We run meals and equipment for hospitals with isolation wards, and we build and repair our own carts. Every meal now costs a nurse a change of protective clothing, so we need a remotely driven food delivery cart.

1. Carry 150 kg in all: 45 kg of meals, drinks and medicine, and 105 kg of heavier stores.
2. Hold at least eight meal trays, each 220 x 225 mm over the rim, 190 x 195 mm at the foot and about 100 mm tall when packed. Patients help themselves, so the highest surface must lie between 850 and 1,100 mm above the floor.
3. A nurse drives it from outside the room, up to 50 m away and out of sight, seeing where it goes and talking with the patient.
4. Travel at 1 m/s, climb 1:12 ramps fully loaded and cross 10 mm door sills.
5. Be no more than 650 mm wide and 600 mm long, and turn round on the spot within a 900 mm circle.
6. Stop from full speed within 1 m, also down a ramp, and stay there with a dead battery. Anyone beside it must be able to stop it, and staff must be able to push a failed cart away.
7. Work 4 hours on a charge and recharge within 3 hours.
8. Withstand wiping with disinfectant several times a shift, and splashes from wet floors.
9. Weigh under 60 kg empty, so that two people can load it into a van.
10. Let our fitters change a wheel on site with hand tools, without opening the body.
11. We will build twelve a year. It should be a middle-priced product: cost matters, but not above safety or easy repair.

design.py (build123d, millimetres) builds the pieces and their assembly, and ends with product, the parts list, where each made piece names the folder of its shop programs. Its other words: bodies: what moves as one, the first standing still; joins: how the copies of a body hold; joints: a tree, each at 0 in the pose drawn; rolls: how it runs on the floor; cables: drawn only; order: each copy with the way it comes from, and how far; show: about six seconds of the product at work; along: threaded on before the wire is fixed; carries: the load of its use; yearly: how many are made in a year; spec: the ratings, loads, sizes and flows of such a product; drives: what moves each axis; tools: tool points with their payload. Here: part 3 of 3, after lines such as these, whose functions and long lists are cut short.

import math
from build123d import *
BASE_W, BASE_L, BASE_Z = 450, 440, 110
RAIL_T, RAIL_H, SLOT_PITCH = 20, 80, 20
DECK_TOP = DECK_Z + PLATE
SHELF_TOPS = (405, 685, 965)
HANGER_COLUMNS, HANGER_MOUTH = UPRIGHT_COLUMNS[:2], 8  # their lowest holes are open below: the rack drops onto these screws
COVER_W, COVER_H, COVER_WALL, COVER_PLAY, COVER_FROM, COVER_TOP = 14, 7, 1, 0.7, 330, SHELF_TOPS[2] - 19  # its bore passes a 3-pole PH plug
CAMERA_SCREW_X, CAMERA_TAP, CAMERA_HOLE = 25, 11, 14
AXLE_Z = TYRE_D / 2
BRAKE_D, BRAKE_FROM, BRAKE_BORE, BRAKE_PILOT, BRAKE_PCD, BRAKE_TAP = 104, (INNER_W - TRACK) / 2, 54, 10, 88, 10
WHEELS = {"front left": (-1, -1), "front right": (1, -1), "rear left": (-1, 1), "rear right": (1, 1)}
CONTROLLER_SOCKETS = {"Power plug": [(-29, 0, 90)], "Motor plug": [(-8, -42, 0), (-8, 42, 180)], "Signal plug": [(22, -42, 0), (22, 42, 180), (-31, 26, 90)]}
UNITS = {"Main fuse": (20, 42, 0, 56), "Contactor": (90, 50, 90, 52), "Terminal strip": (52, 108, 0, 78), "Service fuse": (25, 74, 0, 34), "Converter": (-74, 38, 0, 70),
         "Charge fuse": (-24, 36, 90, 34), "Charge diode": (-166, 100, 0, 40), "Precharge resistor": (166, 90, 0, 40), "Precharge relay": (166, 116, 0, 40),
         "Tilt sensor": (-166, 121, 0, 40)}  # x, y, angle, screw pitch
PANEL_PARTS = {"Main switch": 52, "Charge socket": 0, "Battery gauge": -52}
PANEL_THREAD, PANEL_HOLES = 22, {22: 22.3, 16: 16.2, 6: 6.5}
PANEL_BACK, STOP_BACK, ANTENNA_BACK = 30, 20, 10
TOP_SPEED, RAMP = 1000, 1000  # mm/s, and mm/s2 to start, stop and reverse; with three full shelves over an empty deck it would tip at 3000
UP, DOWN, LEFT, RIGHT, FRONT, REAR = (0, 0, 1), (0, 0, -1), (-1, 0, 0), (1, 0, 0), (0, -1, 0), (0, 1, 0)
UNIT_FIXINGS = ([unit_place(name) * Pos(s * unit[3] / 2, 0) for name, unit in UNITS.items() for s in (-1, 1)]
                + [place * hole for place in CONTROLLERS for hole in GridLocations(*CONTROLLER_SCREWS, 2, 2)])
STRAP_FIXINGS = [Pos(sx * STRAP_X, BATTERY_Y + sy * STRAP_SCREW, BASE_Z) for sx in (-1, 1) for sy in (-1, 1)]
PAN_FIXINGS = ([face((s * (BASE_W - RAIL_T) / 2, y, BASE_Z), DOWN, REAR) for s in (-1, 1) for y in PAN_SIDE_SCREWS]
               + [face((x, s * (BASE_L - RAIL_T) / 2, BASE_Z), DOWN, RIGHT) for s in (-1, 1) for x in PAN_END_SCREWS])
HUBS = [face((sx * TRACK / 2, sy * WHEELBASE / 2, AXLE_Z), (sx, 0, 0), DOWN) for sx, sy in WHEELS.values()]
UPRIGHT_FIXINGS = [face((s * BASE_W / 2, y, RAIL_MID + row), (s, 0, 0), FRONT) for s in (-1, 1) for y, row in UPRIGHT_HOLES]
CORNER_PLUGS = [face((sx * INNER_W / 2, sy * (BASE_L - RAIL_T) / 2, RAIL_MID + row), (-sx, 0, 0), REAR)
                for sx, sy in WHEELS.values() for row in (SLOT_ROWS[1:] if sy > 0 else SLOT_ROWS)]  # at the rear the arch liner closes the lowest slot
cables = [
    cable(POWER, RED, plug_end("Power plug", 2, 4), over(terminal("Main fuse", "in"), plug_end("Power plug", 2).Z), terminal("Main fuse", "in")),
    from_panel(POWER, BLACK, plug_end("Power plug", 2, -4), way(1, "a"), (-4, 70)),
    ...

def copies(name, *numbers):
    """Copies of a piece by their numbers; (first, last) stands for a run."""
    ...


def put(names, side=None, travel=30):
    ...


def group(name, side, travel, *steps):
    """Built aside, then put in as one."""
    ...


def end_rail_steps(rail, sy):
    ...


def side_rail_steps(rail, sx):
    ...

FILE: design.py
def wheel_steps(k, name, sx):
    outward, inward, b = (sx, 0, 0), (-sx, 0, 0), k - 2
    brake, brake_screws = ([put([f"Brake body-{b}", f"Release switch-{b}", f"Brake disc-{b}"], inward, 80)], [put(copies("Brake screw", 2 * b - 1, 2 * b), inward, 15)]) if b > 0 else ([], [])
    return [*group(name + " wheel", DOWN, 60,
                   put(f"Axle-{k}"), put([f"Key-{k}", f"Wire bush-{k}"], DOWN, 15), put(f"Stator carrier-{k}", outward, 45), put(f"Stator pin-{k}", DOWN, 10),
                   put([f"Stator-{k}", f"Winding-{k}"], outward, 45),
                   put(f"Hall board-{k}", inward, 100), put(copies("Hall screw", (2 * k - 1, 2 * k)), inward, 12),
                   *group(name + " shell", outward, 55, put(f"Wheel shell-{k}"), put([f"Shell bearing outer-{k}", f"Shell bearing inner-{k}"], inward, 50),
                          put(f"Rotor-{k}", inward, 40), put(f"Tyre-{k}", outward, 55), put(f"Hub cap-{k}", outward, 20)),
                   *group(name + " cover", inward, 100, put(f"Motor cover-{k}"), put([f"Cover bearing outer-{k}", f"Cover bearing inner-{k}"], outward, 20)),
                   put(copies("Cover screw", (6 * k - 5, 6 * k)), inward, 18), put(f"Circlip-{k}", inward, 85), *brake, put(f"Axle grommet-{k}", inward, 12)),
            *brake_screws, put(f"Clamp plate-{k}", DOWN, 20), put(copies("Clamp screw", (4 * k - 3, 4 * k)), DOWN, 30), put(f"Wheel plug-{k}", DOWN, 12)]


UPRIGHT_SCREWS = [(copies("Upright screw", (1, 12)), LEFT), (copies("Upright screw", (13, 24)), RIGHT)]
HANGERS = [f"Upright screw-{n}" for n, place in enumerate(UPRIGHT_FIXINGS, 1) if round(place.position.Y) in HANGER_COLUMNS and place.position.Z < BASE_Z + SLOT_PITCH]

# The T-nuts are set to a gauge with the holes of the mating piece; the rails' butt joints, the floor's rim, the corner plates and the brake plates are bedded in a film of silicone
order = [
    *end_rail_steps("Front rail-1", -1), put("Vent plug-1", FRONT, 30),
    *group("left rail", LEFT, 30, *side_rail_steps("Side rail-1", -1)),
    *group("right rail", RIGHT, 30, *side_rail_steps("Right side rail-1", 1)),
    *group("rear rail", REAR, 80, *end_rail_steps("Rear rail-1", 1), {**put(copies("Slot plug", (1, 4))), "in_place": "poured"}, put("Window liner-1", REAR),
           *group("switch panel", FRONT, 50, put("Switch panel-1"), put([name + "-1" for name in PANEL_PARTS], REAR, 40),
                  put(copies("Panel nut", (1, 3)), FRONT, 35), put("Panel gasket-1", REAR, 40)),
           put(copies("Panel screw", (1, 4)), FRONT, 15)),
    {**put(copies("Corner plug", (1, len(CORNER_PLUGS)))), "in_place": "poured"},  # injected from the side rails' open ends, and wiped level in the gaps for the deck's seal
    *[step for k, side in enumerate((FRONT, REAR)) for step in (
        put(copies("Corner plate", (2 * k + 1, 2 * k + 2)), side, 20), put(copies("Rail end screw", (8 * k + 1, 8 * k + 8)) + copies("Corner screw", (8 * k + 1, 8 * k + 8)), side, 22))],
    *group("floor", DOWN, 90, put("Floor pan-1"), put(copies("Floor nut", (1, len(UNIT_FIXINGS + STRAP_FIXINGS))), DOWN, 10), put(copies("Standoff", (1, 4)), DOWN, 15),
           put(copies("Wheel socket", (1, 4)), DOWN, 20), put(copies("Wheel socket nut", (1, 4)), UP, 15),
           put(copies("Cross member", 1, 2), UP), put(copies("Axle block", (1, 4)), DOWN), put(copies("Block screw", (1, 16)), UP, 25),
           *[put([f"Controller plate-{k}", f"Controller board-{k}"], UP, 40) for k in (1, 2)],
           put([name + "-1" for name in UNITS], UP, 50), put(copies("Unit screw", (1, len(UNIT_FIXINGS))), UP, 50),
           put("Control board-1", UP), put(copies("Board screw", (1, 4)), UP, 12),
           put("Battery pad-1", UP), put("Battery-1", UP, 60), put("Battery pad-2", UP),
           *[step for k in (1, 2) for step in group(f"strap {k}", UP, 80, put(f"Battery strap-{k}"), put(copies("Strap pad", (3 * k - 2, 3 * k)), DOWN, 80))],
           put(copies("Strap screw", (1, 4)), UP, 80),
           put(copies("Power plug", 1, 2) + copies("Motor plug", (1, 4)) + copies("Signal plug", (1, 6)), UP, 20), put(copies("Power plug", 3, 4), REAR, 10)),
    put(copies("Floor screw", (1, len(PAN_FIXINGS))), DOWN, 15),
    {**put(copies("Sealant bead", 1, 2)), "in_place": "poured"},
    put("Notch liner-1", UP), put("Deck gasket-1", UP),
    put("Deck-1", UP),  # for service it is raised by its rear edge, tilted left edge up, and taken out forward under the rack
    put(copies("Deck screw", (1, 4)), UP, 12),
    *[put([name for name in HANGERS if name in side], outward, 15) for side, outward in UPRIGHT_SCREWS],  # left two turns loose until the rack hangs on them
    *group("rack", UP, 120, put("Upright-1"), put(copies("Shelf", 1, 2), RIGHT), put("Upright-2", RIGHT), put("Top shelf-1", UP),
           put(copies("Intercom stud", 1, 2), UP, 15), put("Cable cover-1", DOWN, COVER_TOP - BASE_Z), put("Mast clip-1", LEFT), put(["Camera bush-1", "Cable clip-1"], DOWN, 40),
           put(["Stop button-1", "Radio antenna-1"], UP), put(["Panel nut-4", "Antenna nut-1"], DOWN, 25),
           put(["Camera foot-1", "Camera ball-1"], UP), put(copies("Camera screw", 1, 2), DOWN, 40),
           *group("intercom", DOWN, 30, put("Intercom case-1"), put(["Speaker-1", "Microphone-1"], UP), put(["Amplifier-1", "Receiver-1"], UP)),
           put(copies("Intercom nut", 1, 2), DOWN, 35)),
    *[put([name for name in side if name not in HANGERS], outward, 15) for side, outward in UPRIGHT_SCREWS],
    put("Mast socket-1", LEFT), put("Mast plug-1", UP, 10),
    *[step for k, (name, (sx, _)) in enumerate(WHEELS.items(), 1) for step in wheel_steps(k, name, sx)],
    put(copies("Meal tray", (1, 10)), UP, 40), put(copies("Foil dish", (1, 10)), UP, 40), put(copies("Flat bread", 1, 2), UP),
    put(copies("Salad tub", (1, 4)) + copies("Carton", (1, 6)) + copies("Bottle", 1, 2), UP, 40),
]

joins = [
    *[[shelf_copy, upright_copy, "weld"] for shelf_copy in ("Shelf-1", "Shelf-2", "Top shelf-1") for upright_copy in copies("Upright", 1, 2)],
    # Stator and magnet ring are bonded with retaining compound; the bearings' inner rings are a push fit, h6, on the standing axle
    *[[f"{first}-{k}", f"{second}-{k}", how] for k in range(1, 5) for first, second, how in (
        ("Stator carrier", "Axle", "press"), ("Stator pin", "Stator carrier", "press"), ("Stator", "Stator carrier", "glue"), ("Rotor", "Wheel shell", "glue"), ("Tyre", "Wheel shell", "glue"), ("Hub cap", "Wheel shell", "press"),
        ("Shell bearing outer", "Wheel shell", "press"), ("Cover bearing outer", "Motor cover", "press"),
        ("Circlip", "Axle", "snap"), ("Wire bush", "Axle", "press"), ("Axle grommet", "Axle", "press"))],
    *[[name, "Floor pan-1", "press"] for name in copies("Floor nut", (1, len(UNIT_FIXINGS + STRAP_FIXINGS))) + copies("Standoff", (1, 4))],
    *[[f"Deck nut-{n}", f"Deck bracket-{(n + 1) // 2}", "press"] for n in range(1, 5)],
    *[[name, "Top shelf-1", "press"] for name in [*copies("Intercom stud", 1, 2), "Camera bush-1"]],
    # The plugs hold by their contacts and latches, and pull off by hand
    *[[f"Wheel plug-{k}", f"Wheel socket-{k}", "press"] for k in range(1, 5)], ["Mast plug-1", "Mast socket-1", "press"], ["Mast socket-1", "Mast clip-1", "clamp"],
    *[[f"{name}-{side * len(places) + n + 1}", f"Controller board-{side + 1}", "press"] for name, places in CONTROLLER_SOCKETS.items() for side in (0, 1) for n in range(len(places))],
    *[[name, "Battery-1", "press"] for name in copies("Power plug", 3, 4)],
    # Adhesive backs, foam tape and silicone
    *[[f"Sealant bead-{k}", other, "glue"] for k in (1, 2) for other in (f"Brake plate-{k}", "Floor pan-1")],
    *[[name, "Rear rail-1", "glue"] for name in copies("Slot plug", (1, 4))],
    *[[f"Corner plug-{n}", "Right side rail-1" if place.position.X > 0 else "Side rail-1", "glue"] for n, place in enumerate(CORNER_PLUGS, 1)],
    *[["Deck gasket-1", rail, "glue"] for rail in ("Side rail-1", "Right side rail-1", "Front rail-1", "Rear rail-1")],
    ["Battery pad-1", "Floor pan-1", "glue"], ["Battery pad-2", "Battery-1", "glue"],
    *[[f"Strap pad-{n}", f"Battery strap-{(n + 2) // 3}", "glue"] for n in range(1, 7)],
    ["Vent plug-1", "Front rail-1", "glue"], ["Window liner-1", "Rear rail-1", "glue"], ["Panel gasket-1", "Switch panel-1", "glue"],
    ["Arch liner-1", "Side rail-1", "glue"], ["Arch liner-2", "Right side rail-1", "glue"], ["Notch liner-1", "Right side rail-1", "glue"],
    ["Cable cover-1", "Upright-2", "glue"], ["Mast clip-1", "Upright-2", "glue"], ["Cable clip-1", "Top shelf-1", "glue"],
    *[[name, "Intercom case-1", "glue"] for name in ("Speaker-1", "Microphone-1", "Amplifier-1", "Receiver-1")],
    # The load
    *[[f"Meal tray-{n}", "Shelf-2" if n < 5 else "Top shelf-1" if n < 7 else "Shelf-1", "rests"] for n in range(1, 11)],
    *[[f"Foil dish-{n}", f"Meal tray-{n}", "rests"] for n in range(1, 11)],
    *[[f"Flat bread-{n}", f"Foil dish-{n + 4}", "rests"] for n in (1, 2)],
    *[[name, "Top shelf-1", "rests"] for name in copies("Salad tub", 1, 2)],
    *[[f"Salad tub-{(n + 5) // 2}", f"Foil dish-{n}", "rests"] for n in range(1, 5)],
    *[[name, "Deck-1", "rests"] for name in copies("Carton", (1, 6)) + copies("Bottle", 1, 2)],
]


# ================================================================ product
def made(name, material, finish, **more):
    return {name: {"folder": name.lower().replace(" ", "_"), "material": material, "finish": finish, **more}}


def bought(name, what, finish, material, grams, **more):
    return {name: {"bought": what, "finish": finish, "material": material, "grams": grams, **more}}


def thread(male, d, pitch, start, end, x=0, y=0):
    return {"male": male, "d": d, "pitch": pitch, "from": [x, y, start], "to": [x, y, end]}


STEEL, SHELF_STEEL, ALUMINIUM, PROFILE = "mild steel S235", "structural steel S355", "aluminium 6061-T6", "aluminium 6063-T6"
WHITE, BLUE = "#e6e9ec paint", "#2f7fc0 paint"
STATOR_NAME = "frameless outer-rotor BLDC motor stator 111 x 28 with keyway, 27 slots, 36 V 250 W, 1.23 N m/A, 0.71 ohm"
BRAKE_NAME = "spring-applied brake 104 x 27 for a 42 mm hexagon hub, 15 N m, 12 V 12 W, with latching hand release and its sealed microswitch 3 A"
CONTROLLER_NAME = "dual BLDC motor controller 36 V 2 x 25 A, 50 mA idle, speed control with a commanded current limit, Hall, thermistor and enable inputs, serial command"
CAMERA_NAME = "Wi-Fi dome camera 5 GHz, 12 V 4 W, with its own access point and antenna, audio in and out"
EDGE_STRIP = "self-adhesive edge strip 20 x 1"
PANEL_THREADS = [thread(True, PANEL_THREAD, 1, 0, -12)]

product = {
    "name": "Hospital food delivery cart robot",
    "yearly": 12,
    "pieces": {
        **made("Side rail", PROFILE, "aluminium"), **made("Right side rail", PROFILE, "aluminium"), **made("Front rail", PROFILE, "aluminium"), **made("Rear rail", PROFILE, "aluminium"),
        **made("Corner plate", STEEL, WHITE), **made("Deck", STEEL, WHITE), **made("Deck bracket", STEEL, "zinc steel"), **made("Brake plate", STEEL, "zinc steel"),
        **made("Floor pan", "aluminium 5052-H32", "aluminium"), **made("Cross member", STEEL, "zinc steel"),
        **made("Axle block", ALUMINIUM, "aluminium"), **made("Clamp plate", STEEL, "zinc steel"),
        **made("Upright", STEEL, BLUE), **made("Shelf", SHELF_STEEL, WHITE), **made("Top shelf", SHELF_STEEL, WHITE),
        **made("Cable cover", "PVC", "#2f7fc0 plastic"),
        **made("Intercom case", "PA12", "#4d4726 plastic"),
        **made("Wheel shell", ALUMINIUM, "black paint"), **made("Motor cover", ALUMINIUM, "black paint"), **made("Hub cap", ALUMINIUM, "aluminium"),
        **made("Axle", "alloy steel 42CrMo4", "blackened steel"), **made("Stator carrier", ALUMINIUM, "aluminium"),
        **made("Hall board", "FR4", "green plastic"), **made("Control board", "FR4", "green plastic"),
        **made("Battery strap", STEEL, "zinc steel"), **made("Battery pad", "foam", "dark grey foam"), **made("Strap pad", "foam", "dark grey foam"),
        **made("Switch panel", STEEL, WHITE), **made("Panel gasket", "foam", "dark grey foam"),

        **bought("Tyre", "solid rubber tyre 178 x 40 for a 136 rim", "black rubber", "rubber NR", 400),
        **bought("Stator", STATOR_NAME, "steel", "electrical steel M400-50A", 780), **bought("Winding", STATOR_NAME, "copper", "copper", 400),
        **bought("Rotor", "frameless outer-rotor BLDC motor magnet ring 124 x 112, 30 poles of N42SH on a steel back", "dark grey steel", "steel", 490),
        **bought("Brake body", BRAKE_NAME, "blackened steel", "steel", 1220, threads=[thread(False, 5, 0.8, BRAKE_FROM, BRAKE_FROM + BRAKE_TAP, 0, s * BRAKE_PCD / 2) for s in (-1, 1)]),
        **bought("Brake disc", BRAKE_NAME, "dark grey steel", "steel", 85), **bought("Release switch", BRAKE_NAME, "black plastic", "PBT-GF30 V0", 3),
        **bought("Key", "parallel key DIN 6885 A 6 x 6 x 12", "steel", "steel C45", 3),
        **bought("Wire bush", "insulating cable bush for a 7 mm hole", "white plastic", "PA6", 0.2),
        **bought("Circlip", "circlip DIN 471 17 x 1", "blackened steel", "spring steel", 1, flexible=True),
        "Shell bearing inner": {"bought": "BEARING 6201"}, "Shell bearing outer": {"bought": "BEARING 6201"},
        "Cover bearing inner": {"bought": "BEARING 6203"}, "Cover bearing outer": {"bought": "BEARING 6203"},
        **bought("Battery", "lithium-ion pack 10S4P 36 V 10 Ah, 40 A and 60 A for 10 s, with protection board, thermistor and its own charge port", "#2a62b8 plastic", "PVC", 2400),
        **bought("Controller plate", CONTROLLER_NAME, "aluminium", ALUMINIUM, 100), **bought("Controller board", CONTROLLER_NAME, "#1d6b3a plastic", "FR4", 110),
        **bought("Power plug", "keyed plug XT60, 2 poles 60 A", "yellow plastic", "PA6", 4), **bought("Motor plug", "keyed plug MR60, 3 poles 30 A", "yellow plastic", "PA6", 5),
        **bought("Signal plug", "keyed plug JST XH, 6 poles", "white plastic", "PA6", 1),
        **bought("Main fuse", "MIDI fuse 58 V 40 A in its holder", "black plastic", "PA6-GF30 V0", 45),
        **bought("Service fuse", "blade fuse 58 V 5 A in its holder", "black plastic", "PA6-GF30 V0", 15),
        **bought("Charge fuse", "blade fuse 58 V 7.5 A in its holder", "black plastic", "PA6-GF30 V0", 15),
        **bought("Contactor", "DC contactor 48 V 50 A with mirror contact, coil 12 V 3 W", "black plastic", "PBT-GF30 V0", 130),
        **bought("Precharge relay", "flange relay 48 V 5 A, coil 12 V 0.6 W", "black plastic", "PBT-GF30 V0", 25),
        **bought("Precharge resistor", "wirewound resistor 15 ohm 25 W in an aluminium case", "aluminium", ALUMINIUM, 16),
        **bought("Charge diode", "Schottky blocking diode module 100 V 20 A, insulated base", "black plastic", "PBT-GF30 V0", 25),
        **bought("Tilt sensor", "potted tilt sensor with gyro, 5 V 20 mA, 0.5 to 4.5 V for 30 degrees each way, 200 Hz", "black plastic", "ABS", 18),
        **bought("Converter", "potted DC-DC converter 36 V to 12 V 5 A, full load to 60 C, short-circuit proof, common minus", "aluminium", "aluminium A380", 110),
        **bought("Terminal strip", "barrier terminal strip, 4 ways 60 A, ways 1 and 2 linked", "black plastic", "PBT-GF30 V0", 80),
        **bought("Receiver", "long-range radio control receiver 2.4 GHz, serial output with failsafe, 5 V", "black plastic", "ABS", 8),
        **bought("Radio antenna", "bulkhead quarter-wave stub antenna 2.4 GHz", "black plastic", "ABS", 6, threads=[thread(True, 6, 1, 0, -ANTENNA_BACK)]),
        **bought("Stop button", "latching emergency stop button 22 mm, short body, IP65, NC contact 3 A", "red plastic", "PA6", 25, threads=PANEL_THREADS),
        **bought("Main switch", "rotary battery switch 22 mm, 48 V 50 A", "black plastic", "PA6-GF30 V0", 50, threads=PANEL_THREADS),
        **bought("Battery gauge", "panel voltmeter 22 mm, 6 to 60 V", "dark green plastic", "PC", 18, threads=PANEL_THREADS),
        **bought("Charge socket", "charge socket XLR 22 mm, 3 shrouded female poles 16 A", "black plastic", "PA6", 18, threads=PANEL_THREADS),
        **bought("Panel nut", "panel nut M22 x 1", "black plastic", "PA6", 2, threads=[thread(False, PANEL_THREAD, 1, 0, 4)]),
        **bought("Wheel socket nut", "panel nut M16 x 1", "chrome", "brass C360", 3, threads=[thread(False, 16, 1, 0, 3)]),
        **bought("Wheel socket", "sealed bulkhead motor socket M16, 3 poles 25 A and 10 poles 2 A", "black plastic", "PA6", 12, threads=[thread(True, 16, 1, 0, 10)]),
        **bought("Wheel plug", "sealed angled motor plug, keyed, 3 poles 25 A and 10 poles 2 A", "black plastic", "PA6", 14),
        **bought("Mast socket", "sealed cable socket M8, keyed, 6 poles 2 A", "black plastic", "PA6", 6), **bought("Mast plug", "sealed cable plug M8, keyed, 6 poles 2 A", "black plastic", "PA6", 6),
        **bought("Mast clip", "self-adhesive clip for a 10 mm connector", "white plastic", "PA6", 1, flexible=True),
        **bought("Deck gasket", "hollow EPDM sponge seal 6 x 8 for slot 6, joined to a ring", "dark grey foam", "foam", 20),
        **bought("Sealant bead", "neutral-cure silicone sealant", "grey rubber", "silicone", 0.3), **bought("Slot plug", "neutral-cure silicone sealant", "grey rubber", "silicone", 0.5),
        **bought("Corner plug", "neutral-cure silicone sealant", "grey rubber", "silicone", 1.2),
        **bought("Vent plug", "push-in membrane vent, 6 mm", "black plastic", "ABS", 1),
        **bought("Window liner", EDGE_STRIP, "black rubber", "rubber EPDM", 10), **bought("Arch liner", EDGE_STRIP, "black rubber", "rubber EPDM", 2),
        **bought("Axle grommet", "cable grommet for a 10.5 mm bore and a 6 mm lead", "black rubber", "rubber EPDM", 1),
        **bought("Notch liner", "slit grommet block 20 x 10 for a 5 mm lead", "black rubber", "rubber EPDM", 4),
        **bought("Camera bush", "insulating cable bush for a 14 mm hole", "white plastic", "PA6", 0.2),
        **bought("Cable clip", "self-adhesive clip for a 10 mm ribbon", "white plastic", "PA6", 0.5),
        **bought("Camera foot", CAMERA_NAME, "white plastic", "ABS", 90, threads=[thread(False, 4, 0.7, 0, CAMERA_TAP, s * CAMERA_SCREW_X) for s in (-1, 1)]),
        **bought("Camera ball", CAMERA_NAME, "#0c0d12 plastic", "PC", 70),
        **bought("Speaker", "speaker 23 mm, 8 ohm 2 W", "black plastic", "ABS", 6), **bought("Microphone", "electret microphone capsule 9.7 mm", "aluminium", ALUMINIUM, 1),
        **bought("Amplifier", "intercom amplifier module 12 V 2 W", "#1d6b3a plastic", "FR4", 5),
        **bought("T-nut", "slide-in T-nut M5 with spring ball for slot 6", "zinc steel", "steel", 2.5, threads=[thread(False, 5, 0.8, -0.6, -5.5)]),
        **{name: {"bought": size, "finish": "stainless steel"} for size, names in {
            "ISO7380 M3x6": ("Hall screw", "Board screw"), "ISO7380 M4x8": ("Deck screw", "Strap screw"), "ISO7380 M4x10": ("Unit screw",), "ISO10642 M3x10": ("Cover screw",),
            "ISO7380 M5x8": ("Bracket screw", "Panel screw", "Floor screw", "Brake plate screw"), "ISO7380 M5x10": ("Upright screw", "Brake screw"),
            "ISO4762 M6x20": ("Block screw",), "ISO4762 M8x25": ("Clamp screw",), "CLINCH M4": ("Deck nut", "Floor nut"), "STANDOFF M3x10": ("Standoff",),
            "STUD M4x12": ("Intercom stud",), "ISO10511 M4": ("Intercom nut",), "ISO4035 M6": ("Antenna nut",),
            "ISO7380 M4x12": ("Camera screw",), "ISO2338 3x8": ("Stator pin",)}.items() for name in names},
        "Corner screw": {"bought": "ISO7380 M5x10", "finish": WHITE}, "Rail end screw": {"bought": "ISO7380 M5x12", "finish": WHITE},

        **bought("Meal tray", "disposable meal tray", "white plastic", "PS", 15, prop=True), **bought("Foil dish", "meal in a foil dish", "aluminium", "aluminium 3003-H14", 300, prop=True),
        **bought("Flat bread", "flat bread", "#c9b27e plastic", "foam", 70, prop=True), **bought("Salad tub", "salad in a tub", "white plastic", "PP", 100, prop=True),
        **bought("Carton", "drink carton 200 ml", "#33325f plastic", "card", 210, prop=True), **bought("Bottle", "water bottle 500 ml", "clear", "PET", 510, prop=True),
    },
    "bodies": {"frame": ["Side rail-1"],
               **{name + " wheel": [f"{piece}-{k}" for piece in ("Wheel shell", "Rotor", "Tyre", "Hub cap", "Motor cover", "Shell bearing outer", "Cover bearing outer")] + copies("Cover screw", (6 * k - 5, 6 * k))
                  + ([f"Brake disc-{k - 2}"] if k > 2 else []) for k, name in enumerate(WHEELS, 1)}},
    "joins": joins,
    "joints": [{"name": name, "type": "hinge", "on": "frame", "moves": name + " wheel", "at": list(hub.position), "axis": list(RIGHT)} for name, hub in zip(WHEELS, HUBS)],
    # Direct drive: 6.6 A give 8 N m and, as the teeth saturate, 25 A give 28, for 3 s at most; a thermistor at the coils makes the controller cut back from 100 C
    # Turning on the spot at 204 kg takes 20 N m a wheel at a tyre friction of 0.8, and 28 at 1.1; a quarter turn warms the coils by 3 K
    # The control board ramps every speed command by RAMP and limits it to TOP_SPEED, to half that backward, turns to 45 degrees a second with a stop of 2 s after each 90 degrees, and the straight push to PUSH_TORQUE
    # If a shelf or a tyre is blocked and the cart pitches past TILT_LIMIT or by TILT_JUMP, the motors brake at their rated torque within 0.03 s, and the brakes follow within 0.15 s;
    # on the level it then rears to 14 degrees at most, where it would fall from 17 to 20, and once the sticks are centred it can be backed away
    # Springs apply the rear brakes, 30 N m together, whenever their current fails: by the stop button, a flat battery, a blown fuse or switching off.
    # 204 kg on a 1:12 ramp ask 14.8 N m, so they hold twice that; they stop it from 1 m/s in 0.3 m on the level and 0.6 m down the ramp.
    # With only the shelves full the rear tyres slide at 1.9 m/s2, before the cart can tip forward
    # In service the motors brake, also on loss of radio, and the brakes are applied at rest; their hand levers free the cart for pushing, and it can't be armed until both are home
    "drives": [{"joint": name, "by": [f"Stator-{k}", f"Rotor-{k}"], "rated": 8, "peak": 28, "speed": round(math.degrees(TOP_SPEED / AXLE_Z)),
                "acceleration": round(math.degrees(RAMP / AXLE_Z)), "brake": k > 2} for k, name in enumerate(WHEELS, 1)],
    "rolls": {"along": list(FRONT), "wheels": [[name, f"Tyre-{k}"] for k, name in enumerate(WHEELS, 1)]},
    # 150 kg in all: 15 on each shelf, the rest on the deck
    "tools": [{"on": name, "at": [0, 0, z], "payload_kg": kg} for name, z, kg in zip(("Shelf-1", "Shelf-2", "Top shelf-1", "Deck-1"), (*SHELF_TOPS, DECK_TOP), (15, 15, 15, 105))],
    "carries": [{"on": [name], "newtons": newtons} for name, newtons in (("Shelf-1", 150), ("Shelf-2", 150), ("Top shelf-1", 150), ("Deck-1", 1030))],
    # Silicone wires and the phase wires in the wheels are single cores; the other leads are sheathed, with their return inside
    # In the base the wires are tied into looms, but drawn singly
    # 36 V, 40 A: battery, main fuse, main switch, way 3 of the strip; minus on ways 1 and 2; 4 mm2 silicone wire
    # 36 V drive, 2 x 17 A from the battery in a laden turn and 2 x 28 A at the controllers' limit: way 3, contactor, way 4, left and right controller
    # 36 V precharge, 2.8 A at first: service fuse, resistor, relay, way 4. Two sense wires bring the resistor's ends to dividers on the control board; the contactor closes once
    # the outlet has 90% of the inlet's volts (after 0.2 s; the controllers' idle 0.1 A leave 95% of a flat pack) and both controllers answer; failing that, the relay opens after 1 s
    # Each motor, 25 A peak: one channel of its side's controller, through the socket in the floor, by three phase wires of 1.5 mm2 in the axle lead
    # Each Hall board with its thermistor, 5 V 20 mA: the same channel's sensor input, by six wires in the axle lead
    # 36 V service, 1.3 A at most: way 3, service fuse, converter; the gauge lies across the converter's inlet
    # 12 V, 2.9 A with every coil full on: 5 A converter, two wires of 1 mm2, the control board's 10 A plug and 4 A blade fuse; from there by the mast connector to the intercom, and on to the camera with the sound
    # 5 V, 0.2 A: the control board's regulator, for its processor, the tilt sensor (three cores, to an analogue input) and, by the mast connector, the receiver; one serial lead goes to each controller
    # 12 V armed, 1.6 A at most: from the board through the stop button, the left and the right brake's release switch, and back. It alone feeds the coils of contactor, precharge relay and brakes,
    # and the controllers' enable inputs, so the button, a latched lever or a pulled plug cuts the drives twice over and applies the brakes without software; the board won't start while the mirror contact shows a weld
    # Each brake, 12 V 1 A to lift, one after the other, and half the volts to hold: its transistor on the control board, through its wheel's socket and plug; two more cores of its lead serve the release switch
    # The ribbon ends in three PH plugs and the camera's lead in one, which pass the cover and the camera's bush ready made; the rack comes off at the mast connector
    # 42 V, 6 A: charge socket, blocking diode, charge fuse, the battery's charge port, so the socket's plus is dead. The charger's plug ties the third pole to the charge minus, and one wire from there
    # lights an optocoupler on the control board, which blocks driving; the charge minus meets no other minus outside the pack, so the protection board's cut-off holds
    "cables": cables,
    "order": order,
    "show": [{"move": {"roll": 800}, "seconds": 2.4}, {"move": {"roll": 800}, "seconds": 0.8}, {"move": {"roll": 0}, "seconds": 3}],
    # Mass without the meals; watts as the mean of a shift
    "spec": {"size": [578, 508, 1035], "grams": 54000, "volts": 36, "watts": 75, "run_hours": 4},
}
